**Kick-off: 100 W servo motor with holding brake, 54 mm frame**

Builders of small robots and feed axes need an AC servo motor with a holding brake and an encoder. Their axes must not drop when the power fails. We plan 20,000 a year.

**It bolts to the customer's reducer or ball screw**
- Face 54 mm square, four 4.5 mm holes on a 60 mm circle. The M4 socket screws go in from the motor's side.
- Spigot 50 h7, 2.5 mm high.
- Shaft 8 h6, ending 24 mm from the mounting face, with a 3 × 3 × 12 mm key.

**Room and mass**
- At most 105 mm behind the mounting face.
- Inside the 54 mm square on three sides. The leads leave on the fourth, within 55 mm of the axis.
- At most 1 kg without leads.

**Duty**
- 0.318 N m at 3,000 rpm, 1.1 N m peak, 6,000 rpm at most.
- The 200 V amplifier gives 1 A continuously and 4 A peak.
- 150 N across the shaft, 16 mm from the face, and 30 N along it either way. Bearing life 15,000 h at 3,000 rpm.
- The brake holds rated torque without power, with at most 1.5° of play. It releases on 24 V ±10 %, and is not for stopping.
- Position absolute to 17 bits over RS-485. Turns are counted on the host's battery when power is off.

**Surroundings**
- 0 to 40 °C; IP65 except at the shaft and the plugs.
- Touchable metal earthed through the power lead.
- A 50 N pull on any lead must not reach its terminals.

**Cost:** works cost under €120, tools written off over five years.

**Means:** we wind and assemble in house, with turning, milling and grinding. Regular suppliers cover rubber and plastics moulding, sheet-metal work, casting in sand or metal moulds, forging, extrusion, powder metal, circuit boards and plating.

The designer's answer:

## What the shaft asks of the bearings

The 150 N acts 16 mm ahead of the mounting face. I put the front bearing's centre 4.8 mm behind the face and the rear one's at 70.2 mm. The overhang is 20.8 mm and the span 65.4 mm, so the front bearing carries 150 × (1 + 20.8/65.4) = 198 N and the rear one 48 N.

The front bearing is a 6000. On the radial load, (4,550/198)³ million turns is 67,000 h at 3,000 rpm. It floats in the flange against a wave washer that gives 45 N. That exceeds the 30 N outward pull, so the shaft can't rattle.

The rear bearing, a 698, is fixed and sets the life. A push adds to the washer: 30 + 45 = 75 N along the shaft. Its equivalent load is 0.56 × 48 + 1.55 × 75 = 143 N. With a catalogue rating of about 2.24 kN that gives 21,000 h. 15,000 h allows 56 N from the washer, so its tolerance must end there. Grease life beside the hot brake has yet to be worked out.

The 8 mm shaft is most stressed at its step, 13 mm behind the load: 1,950 N mm over 50 mm³ is 39 MPa. Doubled for the notch, and with the peak torque's shear doubled too, that makes 87 MPa, against a fatigue limit of some 250 MPa for C45.

## Five things in one row

Flange, stator, brake, rear bearing and encoder follow each other along the shaft.

| Choice | Taken | Alternative | Why it loses |
|---|---|---|---|
| Body | Resin moulded round the core | Cast frame round the core | The notch corners lie 26.1 mm from the axis. A 2.5 mm frame wall leaves 47.2 mm across the core's flats, against 49. It also adds a casting to bore, which the cost aim doesn't favour |
| Rear bearing | Behind the brake | Directly behind the stator, at about 39 mm | Front load rises to 241 N and its life nearly halves; brake dust also gets nearer the encoder |
| Winding | Bobbins on an open tooth ring, then a yoke ring | One-piece core, needle wound | The needle needs a free lane in every slot |
| Brake | Springs and a friction disc | Permanent magnet | It releases only in a window of current, which is hard to keep over ±10 % and a hot coil |
| Position | Reflective optical disc | Magnet on the shaft's end | 17 bits are hard to hold beside the brake's stray field |

Stator, housing and cover share a 54 mm square with 10 mm corner notches. An M4 socket head, 7 mm across, clears the R5 corner by 0.4 mm.

## Torque from a 50 mm core

The core has twelve slots and is 19 mm long. The rotor has ten NdFeB arcs, bound to 28.0 mm in a 28.8 mm bore, so the air gap is 0.4 mm. Over that surface, 0.318 N m is a shear of 2T/(πD²L) = 14 kPa, and the peak is 47 kPa.

Each tooth carries 96 turns of 0.26 mm wire, four coils in series to a phase. I estimate 0.86 A at rated torque and 3.3 A at peak. At 0.37 N m/A the line voltage induced at 6,000 rpm is about 134 V, which is 66 V under 200 V; the drop over the winding's resistance and inductance is still to be calculated.

A phase has some 22 m of wire, or 7.2 Ω cold. Rated copper loss is 3 × 0.86² × 7.2 = 16 W, and more when hot.

## Holding without power

Six springs of about 13 N press an armature and a friction disc against an end plate. Two faces at a mean radius of 14.6 mm hold 2 × 0.4 × 78 × 0.0146 = 0.91 N m. Rated torque needs a friction value of only 0.14.

The disc slides on a twelve-tooth hub. Play is 0.1 mm at 8.65 mm radius (0.7°) plus 0.1 mm at the posts, 19.5 mm out (0.3°). The hub is keyed and also glued; 0.91 N m puts only 0.8 MPa on the glue, so the keyway's own 0.1 mm adds none.

Ground posts set the release gap: 5.45 − 2.8 − 2.5 = 0.15 mm. Hot and at 21.6 V, the coil should still pull 92 N across 0.2 mm. This leaves 0.05 mm for wear. A power failure can catch the axis moving, so the wear of such stops must be worked out before release; if it is more, the coil must pull harder.

## Seventeen bits behind the brake

A brass hub sits on a ground 1:10 taper, which centres it without play. It carries a 26 mm glass disc, glued only after its track has been centred on the running shaft. The reader is on a board 2.7 mm behind the disc; the board's chips aren't drawn. Two magnetic latches over a ring magnet count turns on the battery. The hub's screw is non-magnetic stainless, so it doesn't lead brake flux to them.

## Leads, earth and water

- Three phases plug into a board that joins the coils. The earth core runs unbroken to its own screw in the rear housing.
- The two outlet screws sit in plastic and have no path to earth, so bare heads would miss the brief. The heads lie 1 mm deep, under glued PA6 discs; at 0.2 mm there would be no room for a cover.
- Two spring pins in the core bond its sheets, but for one or two at mid-length, to flange and housing. Screws bond flange, cover and cable plate to the housing.
- An anchor moulded onto the power and brake leads, and a bush moulded onto the encoder lead, take pull, push and twist. Loose cores behind them stay slack.
- The flange has an O-ring squeezed 23 %. Liquid gasket closes the housing, cover and plate joints. Rubber seals the outlet.

## Pieces at 20,000 a year

The motor uses 114 core sheets, or 2.3 million a year, so press tools pay.

| Pieces | Material | Process and what it asks |
|---|---|---|
| Flange, rear housing, encoder cover | Aluminium A380 | Die cast with draft; 0.4 mm stock on machined faces |
| Cable plate | Aluminium A380 | Die cast to size, cored holes |
| Core sheets | M400-50A | Stamped, bonded by varnish |
| Stator body | Thermoset (bakelite class) | Moulded over the core; both registers turned in one chucking |
| Bobbins, brake spool, outlet block | PBT-GF30 V0 | Injection moulded; slides for winding rooms |
| Shaft | Steel C45 | Turned; seats and taper ground |
| Brake yoke, hub | Sintered steel | Pressed along the axis, which saves turning out the coil pocket |
| Armature, end plate, bearing retainer | Steel DC01 | Blanked; brake plates ground |
| Brake posts | Stainless 303 | Turned, ends ground |
| Brake springs | Spring steel | Coiled |
| Friction disc | Phenolic (bakelite class) | Pressed, both rims faced |
| Encoder hub | Brass C360 | Turned in one chucking |
| Encoder base | PPS-GF40 | Injection moulded |
| Encoder bush, lead anchor | PA6 | Moulded onto the leads |
| Outlet bush, gasket | NBR | Moulded; die cut |
| Boards | FR4 | Etched; encoder board reflowed |

Bearings, magnets, wire, code disc, plugs, screws and screw covers are bought.

## Building it without denting the rear bearing

Seating the encoder hub takes an estimated 1.3 to 2 kN. On a closed motor that would cross the balls of the 698, whose static rating is about 0.9 kN. So the hub goes on early:

1. Build the rotor and the brake. Release the brake and turn it onto its hub in the open.
2. Screw on the housing. With the shaft's output end on an anvil, press on the rear bearing, fit its retainer, and press on the encoder hub.
3. Lower this rear end into stator and flange on a guide. Four M2.5 × 40 screws clamp the stack, with 3.9 mm of thread in the flange.
4. Plug in the phases, fold the slack, fit the outlet block and glue the covers over its screws.
5. Centre and glue the disc; fit base, board and cover. Plug in the encoder lead through the cover's window.

The encoder board can be changed from behind, but must then be taught the rotor's angle again.

## Check against the brief

| Target | Verdict |
|---|---|
| Mounting sizes, access for M4 screws | Met; 0.4 mm at the head |
| 105 mm length | Met, 95 mm |
| 54 mm square; 55 mm at the leads | Square missed at worst: the cover's screw washers lie flush with it, and their play lets them stand out 0.05 mm, so those screws must move inward. Leads met, outlet ends at 46.7 mm |
| 1 kg | Met on an estimate of 0.87 kg; to be weighed |
| Torque, speed, current, heat at 40 °C | To be tested |
| 15,000 h | Met for fatigue, 21,000 h at the rear bearing; grease life open |
| Brake torque and play | Met by calculation, 0.91 N m and 1.0° |
| Release at 21.6 V | To be tested |
| 17 bits, turn count | To be tested |
| IP65, 50 N on leads | To be tested |
| Earthing | Path provided for castings and core; the two small outlet screws sit in plastic, with their heads covered; the shaft has only its bearings; resistance to be tested, and if it is too high there, the shaft needs an earthing brush |
| €120 | Not shown: pieces, work and tools over 100,000 motors must be costed; the moulded body, stamped sheets and pressed yoke serve it |

Weak spots:
- The encoder board may run near 95 °C, and its socket is rated for 105 °C. A heat calculation must confirm this, or the socket and its plug, rated alike, be changed for a hotter grade.
- The released brake's stray field at the turn counter is an estimated 7 mT, against 10 mT from its magnet. At worst 3 mT remain: the latches must switch on that, or the brake needs a screen.
- The pin numbers of the optical reader are still missing: they must be confirmed with its maker before boards are ordered, and the model doesn't have them.

design.py (build123d, millimetres) builds the pieces and their assembly, and ends with product, the parts list, where each made piece names the folder of its shop programs. Its other words: bodies: what moves as one, the first standing still; joins: how the copies of a body hold; joints: a tree, each at 0 in the pose drawn; after: joints that move first; stops: copies that meet at the end of a range; springs: their two ends; cables: drawn only; order: each copy with the way it comes from, and how far; show: about six seconds of the product at work; stands: false if it is held, hung or bolted down; mounted: what a wall, door or bench holds; yearly: how many are made in a year; spec: the ratings, loads, sizes and flows of such a product; drives: what moves each axis; tools: tool points with their payload. Part 1 of 3:

FILE: design.py
import math
from functools import cache

from build123d import *


# Motor frame: z runs along the shaft from the mounting face to the rear, and the leads leave toward -x.
# A name that begins with Z_ is a station on that axis.

# Section of stator, housing and cover
SQUARE, FLAT, NOTCH_R, CORNER_R = 54, 34, 5, 2
BODY_SCREWS = [(x, y) for x in (-14, 14) for y in (-24, 24)]
BODY_SCREW_L, M25_CLEAR, M2_CLEAR, M16_CLEAR = 40, 2.9, 2.4, 1.8
# Two coiled spring pins are driven through an ear on every yoke sheet and into the two castings: they earth the core, and clock it.
EARTH_PIN_AT, EARTH_PIN_D, EARTH_PIN_L, EARTH_PIN_OUT, EARTH_PIN_HOLE_L = (23.5, 13.5), 2, 18, 3, 3.8
STOCK, CAST_ROOT = 0.4, 0.6  # on machined faces of the castings, and the radius of their inside corners
LEAD_IN, TAP_RUNOUT = 0.3, 1.2

# Front flange: 54 mm servo flange, 4 x 4.5 on PCD 60, spigot 50 h7
EAR, EAR_R, EAR_EDGE, FLANGE_T = 5, 5.5, 0.5, 5.4
MOUNT_PCD, MOUNT_D = 60, 4.5
SPIGOT_D, SPIGOT_H, RECESS_D, RECESS_H = 49.99, 2.5, 44, 0.3
BOSS_D, BOSS_H, SHAFT_HOLE = 30.37, 3.6, 9.6
WASHER_FLOOR, FRONT_SEAT_D = -0.7, 26.01  # H6, the bearing floats
FLANGE_POCKET = dict(r0=15.4, r1=20.4, rib=2.6, depth=4.1)  # cored from the front, so that the end turns lie against solid metal
O_RING_BORE, O_RING_CORD, O_GROOVE_W, O_GROOVE_DEPTH = 47, 1.5, 2, 1.15  # 23 % squeeze

# Stator: 12 slots, a toothed ring inside a yoke ring
# With its magnets at 100 C it gives 0.318 N m at 0.86 A and over 1.1 N m at 3.3 A.
Z_STATOR, Z_HOUSING, JOINT_FILM, STATOR_DRAFT = FLANGE_T, 36, 0.1, 0.5
STATOR_L = Z_HOUSING - JOINT_FILM - Z_STATOR
SHEET, SHEETS, SLOTS = 0.5, 38, 12
STACK = SHEET * SHEETS
CORE_D, CORE_FLATS, BORE_D, CORE_EAR_R = 50, 49, 28.8, 2
TOOTH_W, TOOTH_ROOT, TOOTH_END, TOOTH_PRESS, BRIDGE, BRIDGE_W = 4, 15.9, 22.1, 0.02, 0.55, 3
TOOTH_ANGLES = [15 + k * 360 / SLOTS for k in range(SLOTS)]
BOBBIN_WALL, BOBBIN_PLAY, STACK_PLAY, BOBBIN_END, END_CAP = 0.8, 0.1, 0.2, 3.5, 1.2
Z_CORE = Z_STATOR + END_CAP + BOBBIN_END
BOBBIN_L = TOOTH_END - TOOTH_ROOT - BOBBIN_PLAY
BOBBIN_INNER_W, BOBBIN_OUTER_W, LUG_T, LUG_W, TAIL_NOTCH = 8.3, 11.1, 2, 8, 0.5
TUBE_W, TUBE_H = TOOTH_W + 2 * (BOBBIN_PLAY + BOBBIN_WALL), STACK + 2 * (STACK_PLAY + BOBBIN_WALL)
COIL_SECTIONS = [(x, width, 0.45 * (width - TUBE_W)) for x, width in ((BOBBIN_WALL, BOBBIN_INNER_W), (BOBBIN_L - BOBBIN_WALL, BOBBIN_OUTER_W))]  # x, width, build at the ends
GATE_SCAR = 0.1
PIN, PIN_L, PIN_POINT, PIN_PITCH, PIN_HOLE, PIN_DEPTH = 0.64, 4.5, 0.2, 4, 0.8, 2.2
PIN_X = BOBBIN_L - BOBBIN_WALL + LUG_T / 2
PIN_Z = STACK / 2 + BOBBIN_END - TAIL_NOTCH - PIN_DEPTH
Z_LINK_BOARD = Z_CORE + STACK + BOBBIN_END
BOARD_T, LINK_OD, LINK_ID = 1, 48, 32
COIL_HOLE, HEADER_HOLE = 1.2, 1  # 0.3 over the diagonal of the coil pins, which stand in twelve loose bobbins
TAB_W, TAB_END, HEADER_X, HEADER_PITCH = 8.4, -31, -28.8, 2.54
HEADER_SIZE, HEADER_PLUG, HEADER_MOUTH, HEADER_FLOOR = (6, TAB_W, 4.5), (6.5, 7.2, 3.1), -4.4, -0.4
HEADER_WAYS = [k * HEADER_PITCH for k in (-1, 0, 1)]
PIN_REACH, SOCKET_CONTACT_D, SOCKET_CONTACT_L, CRIMP_L = 2.8, 1.5, 6, 2.5
REGISTER_D, LIP_D, LIP_H = BOSS_D + 0.03, 46.97, 2
# In the mould the core is shut between two shoulders, rests on six ribs of the mandrel with the tips of its teeth, and is clocked by a pin through its ear.
MANDREL_SHOULDER_D, MANDREL_RIBS, MANDREL_RIB_W = 29.2, 6, 3
CORED_SCREW_HOLE, CORED_PIN_HOLE, CORE_PIN_DRAFT = 2.7, 2.3, 0.5
WIRE_X, WIRE_WAYS = -24.8, (2.4, 4.2, 6)  # the earth and brake cores lie in an open notch of the stator's rear face, under the outlet block
WIRE_NOTCH_W, WIRE_NOTCH_X, Z_WIRE_NOTCH = 5.6, -24.1, 29
STATOR_PARTING = Z_LINK_BOARD + BOARD_T - Z_STATOR
RESIN_STOCK = 0.3

# Rotor: 10 poles
POLES, ROTOR_CORE_D, MAGNET_T, MAGNET_ARC, RIB_W, RIB_H, BINDING_T = 10, 21.5, 3, 30, 0.9, 0.7, 0.25
SHAFT_OUT, SHAFT_D = 24, 8  # output end 8 h6
KEY_W, KEY_L, KEY_DEPTH, KEY_START = 3, 12, 1.8, 3  # DIN 6885 A
# 150 N across the output end puts 198 N on the front bearing, a 6000 (C 4.55 kN): 67,000 h at 3000 rpm.
FRONT_BEARING, REAR_BEARING = (10, 26, 8, 15.1), (8, 19, 6, 11.5)  # bore, outside, width, inner ring
SHIM_T = 0.2
WAVE_OD, WAVE_ID, WAVE_T, WAVE_H = 25.8, 21, 0.35, 1.5  # 2 high when free; drawn 0.2 higher than its room
Z_FRONT_BEARING = 0.8

# Rear housing
HOUSING_L, SCREW_SEAT, SCREW_POCKET_R, HOUSING_DRAFT = 37, 4.9, 2.7, 0.7
Z_REAR = Z_HOUSING + HOUSING_L
BEARING_NIP = 0.2  # the rear bearing stands proud of its seat, so that the retainer clamps a ring of 5.88 to 6 against the yoke
WALL = REAR_BEARING[2] - BEARING_NIP
Z_WALL = Z_REAR - WALL
CAVITY_D, CAVITY_DRAFT, YOKE_SEAT_D, YOKE_SEAT_L = 46.2, 1.8, 44.05, 3
HOUSING_REGISTER_D, HOUSING_REGISTER_L = LIP_D + 0.03, LIP_H + 0.3
WALL_POCKET = dict(r0=12.6, r1=20.4, rib=5.4, depth=3)
RING_OD, RING_ID, RING_H = 35.2, 33.2, 1.5  # pilots the cover and the encoder base
GROOVE_X, GROOVE_Y = -25.5, (-3, 7.8)  # way of the brake and earth wires
EARTH_AT, EARTH_R, EARTH_DEPTH = (-22.4, -12), 3.2, 6.3  # a milled seat
TERMINAL_T, TERMINAL_L, EARTH_WASHER_T = 0.6, 7.5, 0.4
YOKE_SCREW_SINK, YOKE_SCREW_SINK_D, HOUSING_THREAD_L = 2.7, 4.8, 5.5
RETAINER_R, RETAINER_T, RETAINER_ID, RETAINER_OD, RETAINER_LOBE = 11.8, 1.2, 16, 20.8, 2.4

# Brake, spring applied
# 78 N of springs on two faces at R14.6 hold 0.9 N m at a friction value of 0.4. Hot, at 21.6 V and over a gap of 0.2, the coil still pulls 92 N.
BRAKE_D, YOKE_L, YOKE_BORE, POST_R = 44, 18, 11.5, 19.5
YOKE_RELIEF_D, YOKE_RELIEF_L = 16, 1.5  # the yoke touches the bearing's outer ring only
YOKE_THREAD_L = 6
COIL_ID, COIL_OD, COIL_DEPTH, LEAD_SLOT = 24, 34, 15.3, 6.6
SPOOL_WALL, SPOOL_PLAY, SPOOL_L = 0.8, 0.1, 14.8
SPOOL_ID, SPOOL_OD = COIL_ID + 2 * SPOOL_PLAY, COIL_OD - 2 * SPOOL_PLAY
SPOOL_TUBE_D = SPOOL_ID + 2 * SPOOL_WALL + 0.3
WINDING_D, WINDING_L, TAPE_T = 33, SPOOL_L - 2 * SPOOL_WALL - 0.2, 0.1  # 18 layers of 67 turns, 0.19 over the enamel
TERMINAL_X, TERMINAL_WAYS = -19.5, [k * HEADER_PITCH / 2 for k in (-1, 1)]  # two pins in a lug of the spool take the ends of the winding
SPOOL_LUG, WIRE_SLOT_W = (3.6, 5.8, 1.5), 1  # out, across, thick
BRAKE_SOCKET, BRAKE_SOCKET_FLOOR, COIL_PLUG = (6, 5.8, 4.4), 2, (6.5, 4.6, 3.1)
BRAKE_PIN_TAIL, POTTING_SINK = 1, 0.1
BRAKE_PIN_L = PIN_REACH + BRAKE_SOCKET_FLOOR + SPOOL_LUG[2] + BRAKE_PIN_TAIL
AIR_GAP, ARMATURE_T, DISC_T, END_PLATE_T = 0.15, 2.8, 2.5, 2.3
PLATE_BORE, FRICTION_D, POST_D, POST_BORE, POST_PLAY = 19, 33.4, 4.5, 2.7, 0.1
FRICTION_ID, DISC_RELIEF, DISC_STOCK = 25, 0.25, 0.15
POST_L = AIR_GAP + ARMATURE_T + DISC_T
POST_ANGLES = [0, 120, 240]
SPRING_ANGLES = [a + side for a in POST_ANGLES for side in (40, 80)]
SPRING_D, SPRING_WIRE, SPRING_COILS, SPRING_FREE, SPRING_POCKET_D, SPRING_POCKET_L = 3, 0.6, 14, 14.05, 3.2, 12
SPRING_L = SPRING_POCKET_L + AIR_GAP
HUB_L, HUB_BORE, HUB_KEY_L, HUB_KEYWAY = 7, 10.5, 6, 6.55
SPLINE_TEETH, SPLINE_W, SPLINE_ROOT_D, SPLINE_TIP_D, SPLINE_LEAD_IN = 12, 2.2, 16.4, 18.2, 0.7
SPLINE_PLAY, SPLINE_CLEAR = 0.1, 0.3  # on the flanks, which gives 0.7 degrees of backlash, and on the diameters
Z_YOKE = Z_WALL - YOKE_L
Z_BRAKE_COIL = Z_YOKE + COIL_DEPTH - SPOOL_L
Z_ARMATURE = Z_YOKE - AIR_GAP - ARMATURE_T
Z_DISC = Z_ARMATURE - DISC_T
Z_END_PLATE = Z_DISC - END_PLATE_T
Z_HUB = Z_DISC + (DISC_T - HUB_L) / 2
Z_SPOOL_LUG = Z_BRAKE_COIL + SPOOL_L - SPOOL_WALL

# Encoder, reflective optical
Z_TAPER, Z_SHAFT_END, SHAFT_THREAD_L = Z_REAR + 0.7, 78, 5.5
TAPER_D, TAPER, TAPER_PRESS = 6.4, 1 / 10, 0.02  # the hub is pressed onto a ground taper, which centres it without play and carries 1 N m; its screw keeps it there
CODE_HUB_D, CODE_HUB_L, CODE_HUB_DEPTH, CODE_HUB_HOLE, CODE_FLANGE_D, TAPER_DRAW = 9, 6, 4.3, 2.7, 13, 0.3
CODE_DISC_D, CODE_DISC_BORE, CODE_DISC_T, TRACK_R = 26, 8, 1, 10.7  # the disc that the iC-PZ2656 reads
CENTRING_ROOM = 0.2  # the disc is pushed about on its hub until the track runs true, and then glued
CODE_DISC_Z = CODE_HUB_L - CODE_DISC_T
MAGNET_BOND = 0.25  # the hub swells on its taper and with heat, and this line of silicone keeps that off the brittle ring
TURN_MAGNET = (13.5, CODE_HUB_D + 2 * MAGNET_BOND, 1.5)  # outside, bore, length
CODE_HUB_OUTSIDE = [(CODE_HUB_D, 0), (CODE_HUB_D, CODE_DISC_Z - 1), (CODE_FLANGE_D, CODE_DISC_Z - 1), (CODE_FLANGE_D, CODE_DISC_Z),
                    (CODE_DISC_BORE - CENTRING_ROOM, CODE_DISC_Z), (CODE_DISC_BORE - CENTRING_ROOM, CODE_HUB_L)]
ENCODER_D, BASE_WALL, BASE_H, ENCODER_SCREW_R, BASE_BORE = 33, 1.1, 9.7, 14.6, 27.2
BASE_BOSS_W, PEG_BOSS_W = 4.2, 2.2
PEG_ANGLES, PEG_R, PEG_D, PEG_HOLE, PEG_L = (30, 210), 14.7, 1.4, 1.5, 1.2  # two pegs place the board, and a third the base, each in one position only
Z_CODE_HUB = Z_SHAFT_END + TAPER_DRAW - CODE_HUB_DEPTH
Z_ENCODER_BOARD = Z_REAR + BASE_H
SOCKET_X, SOCKET_SIZE = -11, (4.1, 10.8, 4.3)
SOCKET_PLUG = (5.7, 8.75, 3)

# Shaft, from the output end: diameter, the station where it ends, chamfer in front and behind, ground or not
CORE_SEAT_D, HUB_SEAT_D, K5, PRESS = 12, HUB_BORE - 0.04, 0.005, 0.04
CENTRE_D = 3  # 60 degree centres at both ends
SHAFT_STEPS = [
    (SHAFT_D, -SPIGOT_H - 0.5, 0.5, 0, True),
    (9, Z_FRONT_BEARING - 0.5, 0.4, 0, False),
    (FRONT_BEARING[0] + K5, Z_FRONT_BEARING + FRONT_BEARING[2], LEAD_IN, 0, True),
    (13.5, Z_CORE, 0, 0, False),
    (CORE_SEAT_D + PRESS, Z_CORE + STACK + 0.5, 0, 0.12, False),  # knurled
    (CORE_SEAT_D + PRESS - 0.24, Z_HUB, 0, 0, False),
    (HUB_SEAT_D, Z_WALL, 0, 0.15, False),
    (REAR_BEARING[0] + K5, Z_TAPER, 0, LEAD_IN, True),
]
KEYS = [(SHAFT_D, KEY_START + KEY_L / 2 - SHAFT_OUT, KEY_L), (HUB_SEAT_D, Z_HUB + HUB_L / 2, HUB_KEY_L)]  # seat, middle, length

# Encoder cover and cable plate
SEALANT = 0.2
Z_COVER = Z_REAR + SEALANT
COVER_BASE, COVER_H = 2.8, 21.8
CAP_D, NECK_W, CAP_FLAT, CAP_BLEND, CAP_EDGE, CAP_ROOT, CAP_DRAFT = 37, 33.2, -22.8, 6, 0.8, 2, 1.1
CAP_INSIDE_D, NECK_INSIDE_W, NECK_INSIDE_X, CAP_ROOF, CAP_INSIDE_DRAFT = 34.5, 22.8, -20.2, 2, 2.1
COVER_SCREWS = [(8.7, 24.8), (24.8, -8.7), (-8.7, -24.8)]
COVER_PILOT_D, COVER_PILOT_L = RING_OD + 0.1, RING_H + 0.1
PLATE_W, PLATE_H, PLATE_T, PLATE_EDGE = NECK_W, 18.6, 2.6, 0.6
PLATE_SCREWS = [(x, y) for x in (-14.2, 14.2) for y in (-6.3, 6.3)]
PLATE_THREAD_L = 5
COVER_WASHER_T, PLATE_WASHER_T, SPRING_WASHER_T = 0.5, 0.5, 0.6
Z_PLATE = Z_COVER + COVER_H - PLATE_H / 2
WINDOW, WINDOW_R, WINDOW_DEPTH, REBATE, REBATE_DEPTH = (19, 12), 3.5, 4.2, 1.5, 1.4  # the encoder's plug goes in through it
BUSH_PLAY, BUSH_NOSE_D, BUSH_LIP = 0.1, 7.4, 0.7
ENCODER_LEAD_D, POWER_LEAD_D, BRAKE_LEAD_D, WIRE_D, SIGNAL_D = 5.3, 6, 4.2, 1.1, 0.8
GRIP = 0.5  # bushes and anchor are so much narrower than their leads

# Outlet of the power and brake leads: a plate, a hood over the header and the slack of the cores, and a nose for the leads
OUTLET_W, OUTLET_T, OUTLET_CHAMFER = 32, 3.6, 7
OUTLET_H, HOOD_L, NOSE_L, Z_OUTLET = 27, 10.5, 15, 24.5
FLARE = [(0, 24, 6.5), (1.5, 21.2, 4.9), (3.5, 18.8, 3.4), (6, 18, 2.8)]  # height over the plate, width, corner radius
GASKET_T, GASKET_SET, GASKET_W, GASKET_PLAY = 1.5, 1.1, 20, 0.4  # two feet stop the squeeze at a quarter
GASKET_EAR, GASKET_EAR_Y = (1.5, 3), 6  # two ears lie in notches of the feet
OUTLET_WALL, POCKET_W, POCKET_R, OUTLET_DRAFT = 1.6, 15.2, 1.2, 0.8
POCKET_H, BUSH_POCKET_H, OUTLET_BUSH_T = OUTLET_H - 2 * OUTLET_WALL, 8.4, 3
BUSH_SEAL_T, BUSH_PAD, BUSH_PAD_Y = 2, (3, 1), 6.6  # the bush's sealing plate and its two pads
HOOD_DEPTH, POCKET_L = (OUTLET_T + length - OUTLET_WALL for length in (HOOD_L, NOSE_L))
ANCHOR_T, ANCHOR_LEG, ANCHOR_PLAY = 5, (1.4, 5.6), 0.1
OUTLET_SCREW_Y, OUTLET_SINK_D, OUTLET_SEAT = 12.7, 4.3, 1
SCREW_COVER_T = 1  # the outlet screws have no path to earth, so their heads lie this deep under covers
INSERT_HOLE, INSERT_L, INSERT_HOLE_L = 3, 3, 3.8
POWER_Y, BRAKE_Y = -3, 3.7
NOSE_AT = (POCKET_H - BUSH_POCKET_H) / 2  # ahead of the block's middle
Z_LEADS = Z_OUTLET - NOSE_AT
OUTLET_LEADS = [(POWER_Y, POWER_LEAD_D), (BRAKE_Y, BRAKE_LEAD_D)]

# Plugs at the ends of the leads (Mini-Universal MATE-N-LOK)
WAY_PITCH, WAY, PLUG_BODY_L, SILO_L, LATCH_GAP = 4.14, 3.3, 11.5, 8.5, 1.3
CONTACT_D, CONTACT_L, CONTACT_SINK = 2.2, 16, 1.5

UP = (Align.CENTER, Align.CENTER, Align.MIN)
DOWN = (Align.CENTER, Align.CENTER, Align.MAX)
CUT = Mode.SUBTRACT


def tan(degrees):
    return math.tan(math.radians(degrees))


def polar(r, degrees):
    return r * math.cos(math.radians(degrees)), r * math.sin(math.radians(degrees))


def level(z):
    return Plane.XY.offset(z)


def side_plane(x, z):
    """A face of the motor that looks toward -x: its x runs along the motor's y."""
    return Plane((x, 0, z), x_dir=(0, 1, 0), z_dir=(-1, 0, 0))


def ring_sketch(outer, inner):
    with BuildSketch(mode=Mode.PRIVATE) as sketch:
        Circle(outer / 2)
        Circle(inner / 2, mode=CUT)
    return sketch.sketch


def body_outline(inset=0.0):
    """The square with its four notches, which let a key reach the mounting screws."""
    with BuildSketch(mode=Mode.PRIVATE) as sketch:
        Rectangle(SQUARE - 2 * inset, FLAT - 2 * inset)
        Rectangle(FLAT - 2 * inset, SQUARE - 2 * inset)
        by_reach = sketch.vertices().sort_by(lambda v: math.hypot(v.X, v.Y))
        fillet(by_reach[4:], CORNER_R - inset)
        fillet(sketch.vertices().sort_by(lambda v: math.hypot(v.X, v.Y))[:4], NOTCH_R + inset)
    return sketch.sketch


def body_piece(z0, z1, draft, inset=0.0):
    """A length of that section, which leans in by the draft from z0 to z1."""
    with BuildPart(mode=Mode.PRIVATE) as part:
        loft([level(z0) * body_outline(inset), level(z1) * body_outline(inset + abs(z1 - z0) * tan(draft))], ruled=True)
    return part.part


def turned(profile):
    """A solid of revolution from (diameter, z) corners."""
    with BuildPart(mode=Mode.PRIVATE) as part:
        with BuildSketch(Plane.XZ):
            with BuildLine():
                Polyline([(d / 2, z) for d, z in profile], close=True)
            make_face()
        revolve(axis=Axis.Z)
    return part.part


def drilled(d, depth, point=118):
    """The room of a blind hole that runs down from z = 0 and ends in the drill's point."""
    return turned([(0, 0), (d, 0), (d, -depth), (0, -depth - d / 2 / tan(point / 2))])


def tap_drill(d):
    return {1.6: 1.25, 2: 1.6, 2.5: 2.05}[d]


def tapped(d, thread):
    """The room of a blind tapped hole that runs down from z = 0."""
    core, depth = tap_drill(d), thread + TAP_RUNOUT
    return turned([(0, 0), (d, 0), (d, -thread), (core, -thread), (core, -depth), (0, -depth - core / 2 / tan(59))])


def sector_pocket(r0, r1, rib, depth):
    """One of six cored pockets between ribs; it opens at z = 0 and runs up."""
    with BuildPart(mode=Mode.PRIVATE) as part:
        for z in (0, depth):
            lean = z * tan(5)
            with BuildSketch(level(z)) as sketch:
                add(ring_sketch(2 * (r1 - lean), 2 * (r0 + lean)))
                apex = Vector(rib + 2 * lean, 0)
                Polygon(apex, apex + polar(60, -30), apex + polar(60, 30), align=None, mode=Mode.INTERSECT)
                fillet(sketch.vertices(), 1.8 - lean)
        loft(ruled=True)
        fillet(part.edges().group_by(Axis.Z)[-1], 0.9)
    return part.part


# ---------------------------------------------------------------- castings


@cache
def flange_casting():
    with BuildPart(mode=Mode.PRIVATE) as part:
        with BuildSketch(level(-STOCK)):
            RectangleRounded(SQUARE, SQUARE, EAR_R)
        extrude(amount=EAR + STOCK, taper=2)
        fillet(part.edges().group_by(Axis.Z)[-1], EAR_EDGE)
        add(body_piece(EAR - EAR_EDGE, FLANGE_T + STOCK, 4, inset=0.25))
        add(turned([(0, 0), (BOSS_D + 2 * STOCK + 0.4, 0), (BOSS_D + 2 * STOCK + 0.4, FLANGE_T + STOCK), (BOSS_D + 2 * STOCK, FLANGE_T + BOSS_H + STOCK), (0, FLANGE_T + BOSS_H + STOCK)]))
        add(turned([(0, -STOCK), (SPIGOT_D + 2 * STOCK + 0.3, -STOCK), (SPIGOT_D + 2 * STOCK, -SPIGOT_H - STOCK), (RECESS_D + 1, -SPIGOT_H - STOCK),
                    (RECESS_D - 1, RECESS_H - SPIGOT_H), (0, RECESS_H - SPIGOT_H)]))
        seat, hole = FRONT_SEAT_D - 2 * STOCK, SHAFT_HOLE - 2 * STOCK
        add(turned([(0, -SPIGOT_H), (hole - 0.5, -SPIGOT_H), (hole, WASHER_FLOOR + STOCK), (seat - 0.8, WASHER_FLOOR + STOCK),
                    (seat + 0.1, FLANGE_T + BOSS_H + 1), (0, FLANGE_T + BOSS_H + 1)]), mode=CUT)
        rings = part.edges().filter_by(GeomType.CIRCLE).filter_by(lambda e: e.is_closed)
        roots = [rings.filter_by_position(Axis.Z, z, z).sort_by(SortBy.RADIUS)[-1] for z in (-STOCK, RECESS_H - SPIGOT_H, WASHER_FLOOR + STOCK, FLANGE_T + STOCK)]
        fillet(roots, CAST_ROOT)
        with Locations((0, 0, RECESS_H - SPIGOT_H)), PolarLocations(0, 6):
            add(sector_pocket(**FLANGE_POCKET), mode=CUT)
    return part.part


def make_flange():
    top = FLANGE_T + BOSS_H
    with BuildPart() as part:
        add(flange_casting())
        add(turned([(SPIGOT_D, 0), (SPIGOT_D, LEAD_IN - SPIGOT_H), (SPIGOT_D - 2 * LEAD_IN, -SPIGOT_H), (0, -SPIGOT_H), (0, -5), (80, -5), (80, 0)]), mode=CUT)
        add(turned([(80, FLANGE_T), (BOSS_D, FLANGE_T), (BOSS_D, top - LEAD_IN), (BOSS_D - 2 * LEAD_IN, top), (FRONT_SEAT_D + 2 * LEAD_IN, top), (FRONT_SEAT_D, top - LEAD_IN),
                    (FRONT_SEAT_D, WASHER_FLOOR), (SHAFT_HOLE, WASHER_FLOOR), (SHAFT_HOLE, -5), (0, -5), (0, top + 2), (80, top + 2)]), mode=CUT)
        extrude(level(FLANGE_T) * ring_sketch(O_RING_BORE + O_RING_CORD + O_GROOVE_W, O_RING_BORE + O_RING_CORD - O_GROOVE_W), -O_GROOVE_DEPTH, mode=CUT)
        with PolarLocations(MOUNT_PCD / 2, 4, 45):
            Hole(MOUNT_D / 2)
        with Locations(BODY_SCREWS):
            Hole(2.5 / 2)
        with Locations((*EARTH_PIN_AT, FLANGE_T)):
            add(drilled(EARTH_PIN_D, EARTH_PIN_HOLE_L), mode=CUT)
    return part.part


def earth_seat(stock=0.0):
    with BuildSketch(mode=Mode.PRIVATE) as sketch:
        with Locations((EARTH_AT[0], EARTH_AT[1] / 2)):
            SlotCenterToCenter(-EARTH_AT[1], 2 * (EARTH_R - stock), rotation=90)
    return sketch.sketch


ENCODER_SCREWS = [polar(ENCODER_SCREW_R, a) for a in POST_ANGLES]
PEGS = [polar(PEG_R, a) for a in PEG_ANGLES]


@cache
def housing_casting():
    floor, top = HOUSING_L - WALL, HOUSING_L + STOCK
    step = floor - YOKE_SEAT_L
    with BuildPart(mode=Mode.PRIVATE) as part:
        add(body_piece(SCREW_SEAT, top, HOUSING_DRAFT))
        add(body_piece(SCREW_SEAT, -STOCK, 2 * HOUSING_DRAFT))
        add(turned([(RING_ID - 2 * STOCK - 0.3, top), (RING_OD + 2 * STOCK + 0.3, top), (RING_OD + 2 * STOCK, top + RING_H), (RING_ID - 2 * STOCK, top + RING_H)]))
        for x, y in BODY_SCREWS:
            with BuildSketch(level(SCREW_SEAT)):
                with Locations((x + math.copysign(6 - SCREW_POCKET_R, x), y + math.copysign(6 - SCREW_POCKET_R, y))):
                    RectangleRounded(12, 12, SCREW_POCKET_R)
            extrude(amount=HOUSING_L, taper=-HOUSING_DRAFT, mode=CUT)
        seat, bore = YOKE_SEAT_D - 2 * STOCK, REAR_BEARING[1] - 2 * STOCK
        add(turned([(0, -STOCK), (CAVITY_D, -STOCK), (CAVITY_D - 2 * (step + STOCK) * tan(CAVITY_DRAFT), step), (seat, step), (seat - 0.3, floor - STOCK),
                    (bore, floor - STOCK), (bore - 0.8, top), (0, top)]), mode=CUT)
        with Locations((0, 0, floor - STOCK)), PolarLocations(0, 6, 30):
            add(sector_pocket(**WALL_POCKET), mode=CUT)
        with BuildSketch(level(-STOCK)):
            with Locations((GROOVE_X, GROOVE_Y[0])):
                RectangleRounded(8, GROOVE_Y[1] - GROOVE_Y[0], 1.5, align=Align.MIN)
        extrude(amount=step - 4, taper=CAVITY_DRAFT, mode=CUT)
        extrude(level(-STOCK) * earth_seat(STOCK / 2), EARTH_DEPTH, taper=4, mode=CUT)
    return part.part


def make_rear_housing():
    floor, bore, ring = HOUSING_L - WALL, REAR_BEARING[1], HOUSING_L + RING_H
    with BuildPart() as part:
        add(housing_casting())
        add(turned([(0, -2), (80, -2), (80, 0), (HOUSING_REGISTER_D + 2 * LEAD_IN, 0), (HOUSING_REGISTER_D, LEAD_IN), (HOUSING_REGISTER_D, HOUSING_REGISTER_L),
                    (YOKE_SEAT_D, HOUSING_REGISTER_L), (YOKE_SEAT_D, floor), (bore, floor), (bore, HOUSING_L - LEAD_IN), (bore + 2 * LEAD_IN, HOUSING_L),
                    (RING_ID, HOUSING_L), (RING_ID, ring - LEAD_IN), (RING_ID + 2 * LEAD_IN, ring), (RING_OD - 2 * LEAD_IN, ring), (RING_OD, ring - LEAD_IN),
                    (RING_OD, HOUSING_L), (80, HOUSING_L), (80, ring + 2), (0, ring + 2)]), mode=CUT)
        with Locations(BODY_SCREWS):
            Cylinder(M25_CLEAR / 2, SCREW_SEAT, align=UP, mode=CUT)
        with Locations((0, 0, HOUSING_L)):
            with Locations([polar(POST_R, a) for a in POST_ANGLES]):
                Cylinder(M25_CLEAR / 2, WALL, align=DOWN, mode=CUT)
                Cylinder(YOKE_SCREW_SINK_D / 2, 2 * YOKE_SCREW_SINK, mode=CUT)
            with Locations([polar(RETAINER_R, a + 60) for a in POST_ANGLES]):
                Cylinder(2 / 2, WALL, align=DOWN, mode=CUT)
            with Locations(ENCODER_SCREWS):
                Cylinder(1.6 / 2, WALL, align=DOWN, mode=CUT)
            with Locations(PEGS[0]):
                add(drilled(PEG_HOLE, PEG_L + LEAD_IN), mode=CUT)
            with Locations(COVER_SCREWS):
                add(tapped(2, HOUSING_THREAD_L), mode=CUT)
        extrude(earth_seat(), EARTH_DEPTH, mode=CUT)
        with Locations(Location((*EARTH_AT, EARTH_DEPTH), (180, 0, 0))):
            add(tapped(2.5, HOUSING_THREAD_L), mode=CUT)
        with Locations(Location((*EARTH_PIN_AT, 0), (180, 0, 0))):
            add(drilled(EARTH_PIN_D, EARTH_PIN_HOLE_L), mode=CUT)
    return part.part


@cache
def cover_casting():
    spread = (COVER_H - COVER_BASE) * tan(CAP_DRAFT)
    with BuildPart(mode=Mode.PRIVATE) as part:
        with Locations((0, 0, -STOCK)):
            Box(SQUARE + 4, SQUARE + 4, COVER_BASE + STOCK, align=UP)
        with BuildSketch(level(COVER_BASE)) as cap:
            Circle(CAP_D / 2 + spread)
            Rectangle(STOCK + spread - CAP_FLAT, NECK_W + 2 * spread, align=(Align.MAX, Align.CENTER))
            fillet(cap.vertices().filter_by_position(Axis.X, CAP_FLAT / 2, -1), CAP_BLEND)
        extrude(amount=COVER_H - COVER_BASE, taper=CAP_DRAFT)
        curved = lambda e: e.center().X > CAP_FLAT + 1 and abs(e.center().Y) < SQUARE / 2 and e.center().X < SQUARE / 2
        fillet(part.edges().filter_by_position(Axis.Z, COVER_H, COVER_H).filter_by(curved), CAP_EDGE)
        fillet(part.edges().filter_by_position(Axis.Z, COVER_BASE, COVER_BASE).filter_by(curved), CAP_ROOT)
        extrude(level(-STOCK) * body_outline(), COVER_H + 1, mode=Mode.INTERSECT)
        with BuildPart(mode=CUT) as room:
            for z in (-STOCK, COVER_H - CAP_ROOF):
                lean = (z + STOCK) * tan(CAP_INSIDE_DRAFT)
                with BuildSketch(level(z)) as inside:
                    Circle(CAP_INSIDE_D / 2 - lean)
                    Rectangle(-NECK_INSIDE_X - lean, NECK_INSIDE_W - 2 * lean, align=(Align.MAX, Align.CENTER))
                    fillet(inside.vertices().filter_by_position(Axis.X, NECK_INSIDE_X, -1).filter_by(lambda v: abs(v.Y) > 1), 2.5)
            loft(ruled=True)
            fillet(room.edges().group_by(Axis.Z)[-1], 1)
    return part.part


def window_outline(more=0.0):
    with BuildSketch(mode=Mode.PRIVATE) as sketch:
        RectangleRounded(WINDOW[0] + 2 * more, WINDOW[1] + 2 * more, WINDOW_R + more)
    return sketch.sketch


def make_encoder_cover():
    flat = side_plane(CAP_FLAT, Z_PLATE - Z_COVER)
    with BuildPart() as part:
        add(cover_casting())
        Box(SQUARE + 2, SQUARE + 2, 2, align=DOWN, mode=CUT)
        add(turned([(0, 0), (COVER_PILOT_D + 2 * LEAD_IN, 0), (COVER_PILOT_D, LEAD_IN), (COVER_PILOT_D, COVER_PILOT_L), (0, COVER_PILOT_L)]), mode=CUT)
        with Locations((CAP_FLAT, 0, COVER_BASE)):
            Box(10, SQUARE, COVER_H, align=(Align.MAX, Align.CENTER, Align.MIN), mode=CUT)
        with Locations(COVER_SCREWS):
            Hole(M2_CLEAR / 2)
        extrude(flat * window_outline(), -WINDOW_DEPTH, mode=CUT)
        extrude(flat * window_outline(REBATE), -REBATE_DEPTH, mode=CUT)
        with Locations(flat.location), Locations(PLATE_SCREWS):
            add(tapped(2.5, PLATE_THREAD_L), mode=CUT)
    return part.part


def make_cable_plate():
    with BuildPart() as part:
        with BuildSketch():
            RectangleRounded(PLATE_W, PLATE_H, 1)
        extrude(amount=PLATE_T, taper=3)
        fillet(part.edges().group_by(Axis.Z)[-1], PLATE_EDGE)
        core_draft = PLATE_T * tan(6)
        Cone(BUSH_NOSE_D / 2 + core_draft, BUSH_NOSE_D / 2, PLATE_T, align=UP, mode=CUT)
        with Locations(PLATE_SCREWS):
            Cone(2.7 / 2 + core_draft, 2.7 / 2, PLATE_T, align=UP, mode=CUT)
    return part.part


# ---------------------------------------------------------------- stator


def twelve_sided(apothem):
    with BuildSketch(mode=Mode.PRIVATE) as sketch:
        RegularPolygon(apothem, SLOTS, major_radius=False)
    return sketch.sketch


def core_outline():
    with BuildSketch(mode=Mode.PRIVATE) as sketch:
        Circle(CORE_D / 2)
        Rectangle(CORE_FLATS, CORE_FLATS, rotation=45, mode=Mode.INTERSECT)
        SlotCenterPoint(Vector(EARTH_PIN_AT) * 0.9, EARTH_PIN_AT, 2 * CORE_EAR_R)
        with Locations(EARTH_PIN_AT):
            Circle(EARTH_PIN_D / 2, mode=CUT)
    return sketch.sketch


def bridge_notches():
    """They leave thin bridges between the teeth, which keep the leakage flux small."""
    with BuildSketch(mode=Mode.PRIVATE) as sketch:
        with PolarLocations(BORE_D / 2 + BRIDGE, SLOTS):
            Rectangle(3, BRIDGE_W, align=(Align.MIN, Align.CENTER))
    return sketch.sketch


def make_yoke_lamination():
    with BuildPart() as part:
        with BuildSketch():
            add(core_outline())
            add(twelve_sided(TOOTH_END), mode=CUT)
        extrude(amount=SHEET)
    return part.part


def make_tooth_lamination():
    with BuildPart() as part:
        with BuildSketch():
            add(twelve_sided(TOOTH_ROOT))
            with PolarLocations(0, SLOTS, TOOTH_ANGLES[0]):
                Rectangle(TOOTH_END + TOOTH_PRESS, TOOTH_W, align=(Align.MIN, Align.CENTER))
            add(bridge_notches(), mode=CUT)
            Circle(BORE_D / 2, mode=CUT)
        extrude(amount=SHEET)
    return part.part


@cache
def bobbin_moulding():
    """x runs out along the tooth, z along the motor."""
    height, outer = STACK + 2 * BOBBIN_END, BOBBIN_L - BOBBIN_WALL
    with BuildPart(mode=Mode.PRIVATE) as part:
        with BuildSketch(Plane.YZ):
            RectangleRounded(TUBE_W, TUBE_H, BOBBIN_WALL)
        extrude(amount=BOBBIN_L)
        for x, width in ((0, BOBBIN_INNER_W), (outer, BOBBIN_OUTER_W)):
            with BuildSketch(Plane.YZ.offset(x)):
                RectangleRounded(width, height, 1)
            extrude(amount=BOBBIN_WALL)
        with Locations((outer, 0, height / 2)):
            Box(LUG_T, LUG_W, BOBBIN_END - STACK_PLAY, align=(Align.MIN, Align.CENTER, Align.MAX))
            Box(LUG_T, PIN_PITCH + 2, TAIL_NOTCH, align=(Align.MIN, Align.CENTER, Align.MAX), mode=CUT)
        with BuildSketch(Plane.YZ):
            Rectangle(TOOTH_W + 2 * BOBBIN_PLAY + 0.06, STACK + 2 * STACK_PLAY + 0.06)
        extrude(amount=BOBBIN_L, taper=0.6, mode=CUT)
    return part.part


def make_bobbin():
    with BuildPart() as part:
        add(bobbin_moulding())
        with Locations([(PIN_X, side * PIN_PITCH / 2, PIN_Z + PIN_DEPTH) for side in (-1, 1)]):
            add(drilled(PIN_HOLE, PIN_DEPTH), mode=CUT)
    return part.part


def make_coil():
    """96 turns in layers, with both ends wrapped round the pins; drawn as one body."""
    with BuildPart() as part:
        for x, width, build in COIL_SECTIONS:
            with BuildSketch(Plane.YZ.offset(x)):
                RectangleRounded(width, TUBE_H + 2 * build, BOBBIN_WALL + build)
        loft()
        with BuildSketch(Plane.YZ):
            RectangleRounded(TUBE_W, TUBE_H, BOBBIN_WALL)
        extrude(amount=BOBBIN_L, mode=CUT)
        with BuildSketch(level(PIN_Z + PIN_DEPTH)):
            with Locations([(PIN_X, side * PIN_PITCH / 2) for side in (-1, 1)]):
                Rectangle(PIN + 0.6, PIN + 0.6)
                Rectangle(1.5, 0.3, align=(Align.MAX, Align.CENTER))
                Rectangle(PIN, PIN, mode=CUT)
        extrude(amount=0.4)
    return part.part


def make_square_pin(length):
    with BuildPart() as part:
        Box(PIN, PIN, length, align=UP)
        chamfer(part.edges().filter_by(Axis.Z, reverse=True), PIN_POINT)
    return part.part


def tooth_place(angle):
    return Rot(0, 0, angle) * Pos(TOOTH_ROOT, 0, Z_CORE + STACK / 2)


def pin_place(angle, side):
    return tooth_place(angle) * Pos(PIN_X, side * PIN_PITCH / 2, PIN_Z)


PIN_SPOTS = [tuple(pin_place(a, side).position)[:2] for a in TOOTH_ANGLES for side in (-1, 1)]
HEADER_PINS = [(HEADER_X, POWER_Y + y) for y in HEADER_WAYS]


def link_board_outline():
    with BuildSketch(mode=Mode.PRIVATE) as sketch:
        Circle(LINK_OD / 2)
        with Locations((0, POWER_Y)):
            Rectangle(-TAB_END, TAB_W, align=(Align.MAX, Align.CENTER))
        fillet(sketch.vertices().filter_by(lambda v: abs(abs(v.Y - POWER_Y) - TAB_W / 2) < 0.01), 1)
        Circle(LINK_ID / 2, mode=CUT)
    return sketch.sketch


def make_link_board():
    with BuildPart() as part:
        extrude(link_board_outline(), BOARD_T)
        with Locations(PIN_SPOTS):
            Hole(COIL_HOLE / 2)
        with Locations(HEADER_PINS):
            Hole(HEADER_HOLE / 2)
    return part.part


@cache
def wound_core():
    """Core, bobbins, coils and link board as they stand in the mould; the resin that creeps between the coils is not drawn."""
    core, board, front = Z_CORE - Z_STATOR, Z_LINK_BOARD - Z_STATOR, END_CAP - GATE_SCAR
    with BuildPart(mode=Mode.PRIVATE) as part:
        with BuildSketch(level(core)):
            add(core_outline())
            Circle(BORE_D / 2, mode=CUT)
        extrude(amount=STACK)
        with BuildSketch(level(front)):
            add(twelve_sided(TOOTH_ROOT + BOBBIN_L))
            add(twelve_sided(TOOTH_ROOT), mode=CUT)
        extrude(amount=board - front)
        with BuildPart(mode=CUT):  # the resin lies on the end turns, between the bobbins' flanges
            ends = [level(core + (STACK - TUBE_H) / 2 - build) * twelve_sided(TOOTH_ROOT + x) for x, _, build in COIL_SECTIONS]
            loft([*ends, level(front) * twelve_sided(TOOTH_ROOT + BOBBIN_L - BOBBIN_WALL)], ruled=True)
            split(bisect_by=level(ends[0].center().Z - 0.4), keep=Keep.BOTTOM)
            extrude(level(front) * twelve_sided(TOOTH_ROOT + BOBBIN_WALL), STACK, mode=CUT)
        with BuildSketch(level(core)):  # the resin runs through behind the bridges
            add(bridge_notches())
            add(twelve_sided(TOOTH_ROOT), mode=Mode.INTERSECT)
        extrude(amount=STACK, mode=CUT)
        with BuildSketch(level(core + STACK)):
            with PolarLocations(TOOTH_ROOT + PIN_X, SLOTS, TOOTH_ANGLES[0]):
                Rectangle(LUG_T, LUG_W)
        extrude(amount=BOBBIN_END)
        extrude(level(board) * link_board_outline(), BOARD_T)
        with Locations([(x, y, board + BOARD_T) for x, y in PIN_SPOTS]):
            Cone(0.8, 0.35, 0.85, align=UP)  # solder
    return part.part


def core_pin(d, z0, z1):
    """A pin of the mould, with that diameter at its tip z0."""
    return turned([(0, z0), (d, z0), (d + 2 * abs(z1 - z0) * tan(CORE_PIN_DRAFT), z1), (0, z1)])


def mandrel_rib(height):
    with BuildPart(mode=Mode.PRIVATE) as part:
        with BuildSketch(Plane.YZ):
            Trapezoid(MANDREL_RIB_W, height, 89, align=(Align.CENTER, Align.MIN))
        extrude(amount=TOOTH_ROOT)
    return part.part


def wire_notch(more=0.0):
    with BuildPart(mode=Mode.PRIVATE) as part:
        with BuildSketch(level(Z_WIRE_NOTCH - Z_STATOR)), Locations((WIRE_NOTCH_X + more, WIRE_WAYS[1])):
            RectangleRounded(6, WIRE_NOTCH_W - 0.2 + 2 * more, 0.8, align=(Align.MAX, Align.CENTER))
        extrude(amount=Z_HOUSING + 1 - Z_WIRE_NOTCH, taper=-1)
    return part.part


INSERT_SEATS = [side_plane(-SQUARE / 2, Z_OUTLET - Z_STATOR).location * Pos(side * OUTLET_SCREW_Y, 0) for side in (-1, 1)]


@cache
def stator_moulding():
    """The front face, the holes and the notch are moulded to size."""
    front, rear, end = Z_CORE - Z_STATOR, Z_CORE + STACK - Z_STATOR, STATOR_L + RESIN_STOCK
    with BuildPart(mode=Mode.PRIVATE) as part:
        add(body_piece(STATOR_PARTING, 0, STATOR_DRAFT))
        add(body_piece(STATOR_PARTING, end, 2 * STATOR_DRAFT))
        with Locations((0, 0, end)):
            Cone(LIP_D / 2 + RESIN_STOCK + 0.1, LIP_D / 2 + RESIN_STOCK, LIP_H, align=UP)
        add(turned([(0, 0), (REGISTER_D + 2 * LEAD_IN, 0), (MANDREL_SHOULDER_D + 0.1, LEAD_IN + (REGISTER_D - MANDREL_SHOULDER_D - 0.1) / 2), (MANDREL_SHOULDER_D, front), (BORE_D, front), (BORE_D, rear),
                    (MANDREL_SHOULDER_D, rear), (MANDREL_SHOULDER_D + 0.2, end + LIP_H), (0, end + LIP_H)]), mode=CUT)
        with PolarLocations(0, MANDREL_RIBS, TOOTH_ANGLES[0]):
            add(mandrel_rib(front), mode=CUT)
        with Locations(BODY_SCREWS):
            for face in (0, end):
                add(core_pin(CORED_SCREW_HOLE, STATOR_L / 2, face), mode=CUT)
        with Locations(EARTH_PIN_AT):
            add(core_pin(CORED_PIN_HOLE, front, 0), mode=CUT)
            add(core_pin(CORED_PIN_HOLE, rear, end), mode=CUT)
            Hole(EARTH_PIN_D / 2)
        with Locations(INSERT_SEATS):
            Cylinder(INSERT_HOLE / 2, INSERT_HOLE_L, align=DOWN, mode=CUT)
        add(wire_notch(), mode=CUT)
        add(wound_core(), mode=CUT)
    return part.part


def make_stator_body():
    top = STATOR_L + LIP_H
    with BuildPart() as part:
        add(stator_moulding())
        Cylinder(REGISTER_D / 2, BOSS_H + 0.3, align=UP, mode=CUT)
        add(turned([(80, STATOR_L), (LIP_D, STATOR_L), (LIP_D, top - LEAD_IN), (LIP_D - 2 * LEAD_IN, top), (0, top), (0, top + 1), (80, top + 1)]), mode=CUT)
    return part.part


# ---------------------------------------------------------------- rotor


def taper_d(station):
    return TAPER_D - TAPER * (station - Z_TAPER)


def shaft_profile(stock=0.0):
    """(diameter, station) from the output end, with that stock on the ground seats. Each seat has its lead-in on the side that its piece comes from."""
    corners, start = [], -SHAFT_OUT
    for d, end, front, rear, ground in SHAFT_STEPS:
        more = stock * ground
        corners += [(d - 2 * front, start), (d + 2 * more, start + front + more)] if front else [(d + 2 * more, start)]
        corners += [(d + 2 * more, end - rear - more), (d - 2 * rear, end)] if rear else [(d + 2 * more, end)]
        start = end
    nose = Z_SHAFT_END - LEAD_IN
    corners += [(TAPER_D + 2 * stock, Z_TAPER), (taper_d(nose) + 2 * stock, nose - stock), (taper_d(nose) - 2 * LEAD_IN, Z_SHAFT_END)]
    return [c for k, c in enumerate(corners) if not k or math.dist(c, corners[k - 1]) > 1e-6]


def key_plane(d, station):
    """The floor of a keyway."""
    return Plane((0, d / 2 - KEY_DEPTH, station), x_dir=(0, 0, 1), z_dir=(0, 1, 0))


def make_shaft():
    with BuildPart() as part:
        add(turned([(0, CENTRE_D / 2 / tan(30) - SHAFT_OUT), (CENTRE_D, -SHAFT_OUT), *shaft_profile(), (CENTRE_D, Z_SHAFT_END), (0, Z_SHAFT_END - CENTRE_D / 2 / tan(30))]))
        with Locations((0, 0, Z_SHAFT_END)):
            add(tapped(2.5, SHAFT_THREAD_L), mode=CUT)
        for d, station, length in KEYS:
            with BuildSketch(key_plane(d, station)):
                SlotOverall(length, KEY_W)
            extrude(amount=KEY_W, mode=CUT)
    return part.part


def make_key(length):
    with BuildPart() as part:
        with BuildSketch():
            SlotOverall(length, KEY_W)
        extrude(amount=KEY_W)
    return part.part


def make_rotor_lamination():
    with BuildPart() as part:
        with BuildSketch():
            Circle(ROTOR_CORE_D / 2)
            with PolarLocations(ROTOR_CORE_D / 2, POLES, 180 / POLES):  # ribs that space the magnets
                Rectangle(2 * RIB_H, RIB_W)
            Circle(CORE_SEAT_D / 2, mode=CUT)
        extrude(amount=SHEET)
    return part.part


def make_magnet():
    with BuildPart() as part:
        with BuildSketch():
            add(ring_sketch(ROTOR_CORE_D + 2 * MAGNET_T, ROTOR_CORE_D))
            Polygon((0, 0), polar(20, -MAGNET_ARC / 2), polar(20, MAGNET_ARC / 2), align=None, mode=Mode.INTERSECT)
        extrude(amount=STACK)
    return part.part

def make_ring(outer, inner, length):
    with BuildPart() as part:
        extrude(ring_sketch(outer, inner), length)
    return part.part


def make_magnet_binding():
    return make_ring(ROTOR_CORE_D + 2 * (MAGNET_T + BINDING_T), ROTOR_CORE_D + 2 * MAGNET_T, STACK)


def make_inner_ring(bearing):
    bore, _, width, ring = bearing
    with BuildPart() as part:
        add(turned([(bore, 0.2), (bore + 0.4, 0), (ring, 0), (ring, width / 2 - 1.2), (ring - 1.2, width / 2), (ring, width / 2 + 1.2), (ring, width),
                    (bore + 0.4, width), (bore, width - 0.2)]))
    return part.part


def make_outer_ring(bearing):
    """With the shields, and the row of balls as a ridge that runs in the inner ring's track."""
    _, outside, width, ring = bearing
    gap = ring + 0.04
    with BuildPart() as part:
        add(turned([(gap, 0.3), (outside - 3, 0.3), (outside - 3, 0), (outside - 0.6, 0), (outside, 0.3), (outside, width - 0.3), (outside - 0.6, width),
                    (outside - 3, width), (outside - 3, width - 0.3), (gap, width - 0.3), (gap, width / 2 + 1.2), (gap - 1.2, width / 2), (gap, width / 2 - 1.2)]))
    return part.part


def make_wave_washer():
    rise = (WAVE_H - WAVE_T) / 2
    inner, outer = (Edge.make_spline([Vector(*polar(d / 2, a), rise * (1 - math.cos(math.radians(3 * a)))) for a in range(0, 360, 10)], periodic=True) for d in (WAVE_ID, WAVE_OD))
    with BuildPart() as part:
        add(Solid.extrude(Face.make_surface_from_curves(inner, outer), (0, 0, WAVE_T)))
    return part.part


def make_bearing_retainer():
    with BuildPart() as part:
        with BuildSketch() as sketch:
            Circle(RETAINER_OD / 2)
            with PolarLocations(RETAINER_R - 1.5, 3, 60):
                SlotCenterToCenter(3, 2 * RETAINER_LOBE)
            fillet(sketch.vertices().filter_by(lambda v: abs(math.hypot(v.X, v.Y) - RETAINER_OD / 2) < 0.01 and abs(v.Y) > 1), 1)
            Circle(RETAINER_ID / 2, mode=CUT)
            with PolarLocations(RETAINER_R, 3, 60):
                Circle(2.2 / 2, mode=CUT)
        extrude(amount=RETAINER_T)
    return part.part


# ---------------------------------------------------------------- brake


def yoke_outline(stock=0.0):
    """The coil's socket and plug lie in its slot."""
    with BuildSketch(mode=Mode.PRIVATE) as sketch:
        add(ring_sketch(BRAKE_D + 2 * stock, YOKE_BORE))
        with Locations((-COIL_OD / 2, 0)):
            Rectangle(8, LEAD_SLOT, align=(Align.MAX, Align.CENTER), mode=CUT)
    return sketch.sketch


def coil_pocket():
    with BuildSketch(mode=Mode.PRIVATE) as sketch:
        add(ring_sketch(COIL_OD, COIL_ID))
        with Locations((-POST_R, 0)):
            Rectangle(8, LEAD_SLOT)
    return sketch.sketch


def make_brake_yoke():
    with BuildPart() as part:
        extrude(yoke_outline(), YOKE_L)
        add(turned([(BRAKE_D, YOKE_L - LEAD_IN), (BRAKE_D + 1, YOKE_L), (BRAKE_D - 2 * LEAD_IN, YOKE_L)]), mode=CUT)
        extrude(coil_pocket(), COIL_DEPTH, mode=CUT)
        with Locations((0, 0, YOKE_L)):
            Cylinder(YOKE_RELIEF_D / 2, YOKE_RELIEF_L, align=DOWN, mode=CUT)
        with Locations([polar(POST_R, a) for a in SPRING_ANGLES]):
            Cylinder(SPRING_POCKET_D / 2, SPRING_POCKET_L, align=UP, mode=CUT)
        with Locations([polar(POST_R, a) for a in POST_ANGLES]):
            Hole(tap_drill(2.5) / 2)
            with Locations((0, 0, 0), (0, 0, YOKE_L - YOKE_THREAD_L)):
                Cylinder(2.5 / 2, YOKE_THREAD_L, align=UP, mode=CUT)
    return part.part


def wire_slots():
    """Both ends of the winding leave through the rear flange, the start under all its layers."""
    with BuildSketch(mode=Mode.PRIVATE) as sketch:
        with Locations([(TERMINAL_X + SPOOL_LUG[0] / 2, y) for y in TERMINAL_WAYS]):
            Rectangle(-TERMINAL_X - (SPOOL_LUG[0] + SPOOL_TUBE_D) / 2, WIRE_SLOT_W, align=(Align.MIN, Align.CENTER))
    return sketch.sketch


@cache
def spool_moulding():
    flange = SPOOL_L - SPOOL_WALL
    with BuildPart(mode=Mode.PRIVATE) as part:
        add(turned([(SPOOL_ID, 0), (SPOOL_OD, 0), (SPOOL_OD, SPOOL_WALL), (SPOOL_TUBE_D, SPOOL_WALL + 0.1), (SPOOL_TUBE_D, flange - 0.1),
                    (SPOOL_OD, flange), (SPOOL_OD, SPOOL_L), (SPOOL_ID + 2 * SPOOL_L * tan(0.55), SPOOL_L)]))
        with Locations((TERMINAL_X, 0, flange)):
            Box(*SPOOL_LUG, align=UP)
            Box(SPOOL_LUG[0], SPOOL_LUG[1], SPOOL_WALL, align=(Align.MIN, Align.CENTER, Align.MIN))
        extrude(level(SPOOL_L) * wire_slots(), -SPOOL_WALL - 0.1, mode=CUT)
    return part.part


def make_brake_spool():
    with BuildPart() as part:
        add(spool_moulding())
        with Locations([(TERMINAL_X, y) for y in TERMINAL_WAYS]):
            Hole(PIN_HOLE / 2)
    return part.part


@cache
def make_brake_coil():
    """1200 turns in layers, with both ends led through the spool's slots and wrapped round the pins; drawn as one body."""
    front, flange, edge, wire = SPOOL_WALL + 0.1, SPOOL_L - SPOOL_WALL, TERMINAL_X + SPOOL_LUG[0] / 2, 0.3
    inward = (Align.MIN, Align.CENTER, Align.MIN)
    with BuildPart() as part:
        extrude(level(front) * ring_sketch(WINDING_D, SPOOL_TUBE_D), WINDING_L)
        for y, r in zip(TERMINAL_WAYS, (SPOOL_TUBE_D / 2 + wire, WINDING_D / 2 - wire)):
            with Locations((-r, y, front + WINDING_L)):
                Box(wire, wire, 2 * wire, align=inward)
            with Locations((edge, y, front + WINDING_L + wire)):
                Box(-edge - r, wire, wire, align=inward)
                Box(wire, wire, SPOOL_LUG[2] + 0.2, align=inward)
            with BuildSketch(level(flange + SPOOL_LUG[2])), Locations((TERMINAL_X, y)):
                Rectangle(PIN + 2 * wire, PIN + 2 * wire)
                Rectangle(edge - TERMINAL_X, wire, align=(Align.MIN, Align.CENTER))
                Rectangle(PIN, PIN, mode=CUT)
            extrude(amount=0.4)
    return part.part


def make_brake_potting():
    """Epoxy round the taped winding, in the wire slots and over the soldered pins."""
    front = COIL_DEPTH - SPOOL_L
    with BuildPart() as part:
        extrude(level(POTTING_SINK) * ring_sketch(COIL_OD, COIL_ID), COIL_DEPTH - POTTING_SINK)
        extrude(level(front) * ring_sketch(WINDING_D + 2 * TAPE_T, COIL_ID), SPOOL_L - SPOOL_WALL, mode=CUT)
        extrude(level(front) * ring_sketch(SPOOL_TUBE_D - SPOOL_WALL, COIL_ID), SPOOL_L, mode=CUT)
        with Locations((-COIL_OD / 2, 0, COIL_DEPTH)):
            Box(1, LEAD_SLOT, SPOOL_WALL, align=DOWN)
        with BuildSketch(level(COIL_DEPTH - SPOOL_WALL)):
            Circle(BRAKE_D / 2 - LEAD_IN)
            with Locations((-COIL_OD / 2, 0)):
                Rectangle(8, LEAD_SLOT, align=(Align.MAX, Align.CENTER), mode=Mode.INTERSECT)
        extrude(amount=SPOOL_LUG[2] + BRAKE_PIN_TAIL + 0.5)
        with Locations((0, 0, front)):
            add(spool_moulding(), mode=CUT)
            add(make_brake_coil(), mode=CUT)
        with Locations([(TERMINAL_X, y, COIL_DEPTH - SPOOL_WALL) for y in TERMINAL_WAYS]):
            Box(PIN, PIN, SPOOL_LUG[2] + BRAKE_PIN_TAIL, align=UP, mode=CUT)
    return part.part


def make_brake_socket():
    """Its back lies at x = 0 and its mouth looks toward -x; the key slot lies in its roof."""
    depth, width, height = BRAKE_SOCKET
    with BuildPart() as part:
        Box(depth, width, height, align=(Align.MAX, Align.CENTER, Align.CENTER))
        with Locations((-BRAKE_SOCKET_FLOOR, 0, 0)):
            Box(depth, *COIL_PLUG[1:], align=(Align.MAX, Align.CENTER, Align.CENTER), mode=CUT)
            Box(depth, 3, height, align=(Align.MAX, Align.CENTER, Align.MIN), mode=CUT)
        with Locations([(0, y, 0) for y in TERMINAL_WAYS]):
            Box(2 * depth, PIN - PRESS, PIN, mode=CUT)
    return part.part


def brake_plate_outline(notch):
    """Its three notches take the posts or their screws, and with them the braking torque."""
    with BuildSketch(mode=Mode.PRIVATE) as sketch:
        add(ring_sketch(BRAKE_D, PLATE_BORE))
        with PolarLocations(POST_R + 2, len(POST_ANGLES)):
            SlotCenterToCenter(4, notch, mode=CUT)
    return sketch.sketch


def make_armature():
    with BuildPart() as part:
        extrude(brake_plate_outline(POST_D + POST_PLAY), ARMATURE_T)
    return part.part


def make_end_plate():
    with BuildPart() as part:
        extrude(brake_plate_outline(POST_BORE), END_PLATE_T)
    return part.part


def spline_outline(play=0.0, clear=0.0):
    with BuildSketch(mode=Mode.PRIVATE) as sketch:
        Circle((SPLINE_ROOT_D + clear) / 2)
        with PolarLocations(0, SPLINE_TEETH):
            Rectangle(SPLINE_TIP_D, SPLINE_W + play, align=(Align.MIN, Align.CENTER))
        Circle((SPLINE_TIP_D + clear) / 2, mode=Mode.INTERSECT)
    return sketch.sketch


def hub_bore(d):
    with BuildSketch(mode=Mode.PRIVATE) as sketch:
        Circle(d / 2)
        Rectangle(KEY_W + 0.1, HUB_KEYWAY, align=(Align.CENTER, Align.MIN))
    return sketch.sketch


def make_friction_disc(stock=0.0):
    """It bears on its rim only; the hub comes in at z = 0."""
    low, high, web = -stock, DISC_T + stock, FRICTION_ID - 2 * DISC_RELIEF
    with BuildPart() as part:
        add(turned([(0, DISC_RELIEF), (web, DISC_RELIEF), (FRICTION_ID + 2 * stock, low), (FRICTION_D, low),
                    (FRICTION_D, high), (FRICTION_ID + 2 * stock, high), (web, DISC_T - DISC_RELIEF), (0, DISC_T - DISC_RELIEF)]))
        extrude(spline_outline(SPLINE_PLAY, SPLINE_CLEAR), DISC_T, mode=CUT)
        mouth = SPLINE_ROOT_D + SPLINE_CLEAR
        add(turned([(0, DISC_RELIEF), (mouth + 2 * LEAD_IN, DISC_RELIEF), (mouth - 2 * LEAD_IN, DISC_RELIEF + 2 * LEAD_IN), (0, DISC_RELIEF + 2 * LEAD_IN)]), mode=CUT)
    return part.part


def hub_lead_in():
    """What the punch takes off the ends of the teeth; it keeps a land at their tips."""
    land = SPLINE_TIP_D - 2 * 0.15
    return turned([(land - 2 * SPLINE_LEAD_IN, HUB_L), (land, HUB_L - SPLINE_LEAD_IN), (SPLINE_TIP_D + 1, HUB_L - SPLINE_LEAD_IN), (SPLINE_TIP_D + 1, HUB_L)])


def make_brake_hub():
    with BuildPart() as part:
        extrude(spline_outline() - hub_bore(HUB_BORE), HUB_L)
        add(hub_lead_in(), mode=CUT)
    return part.part
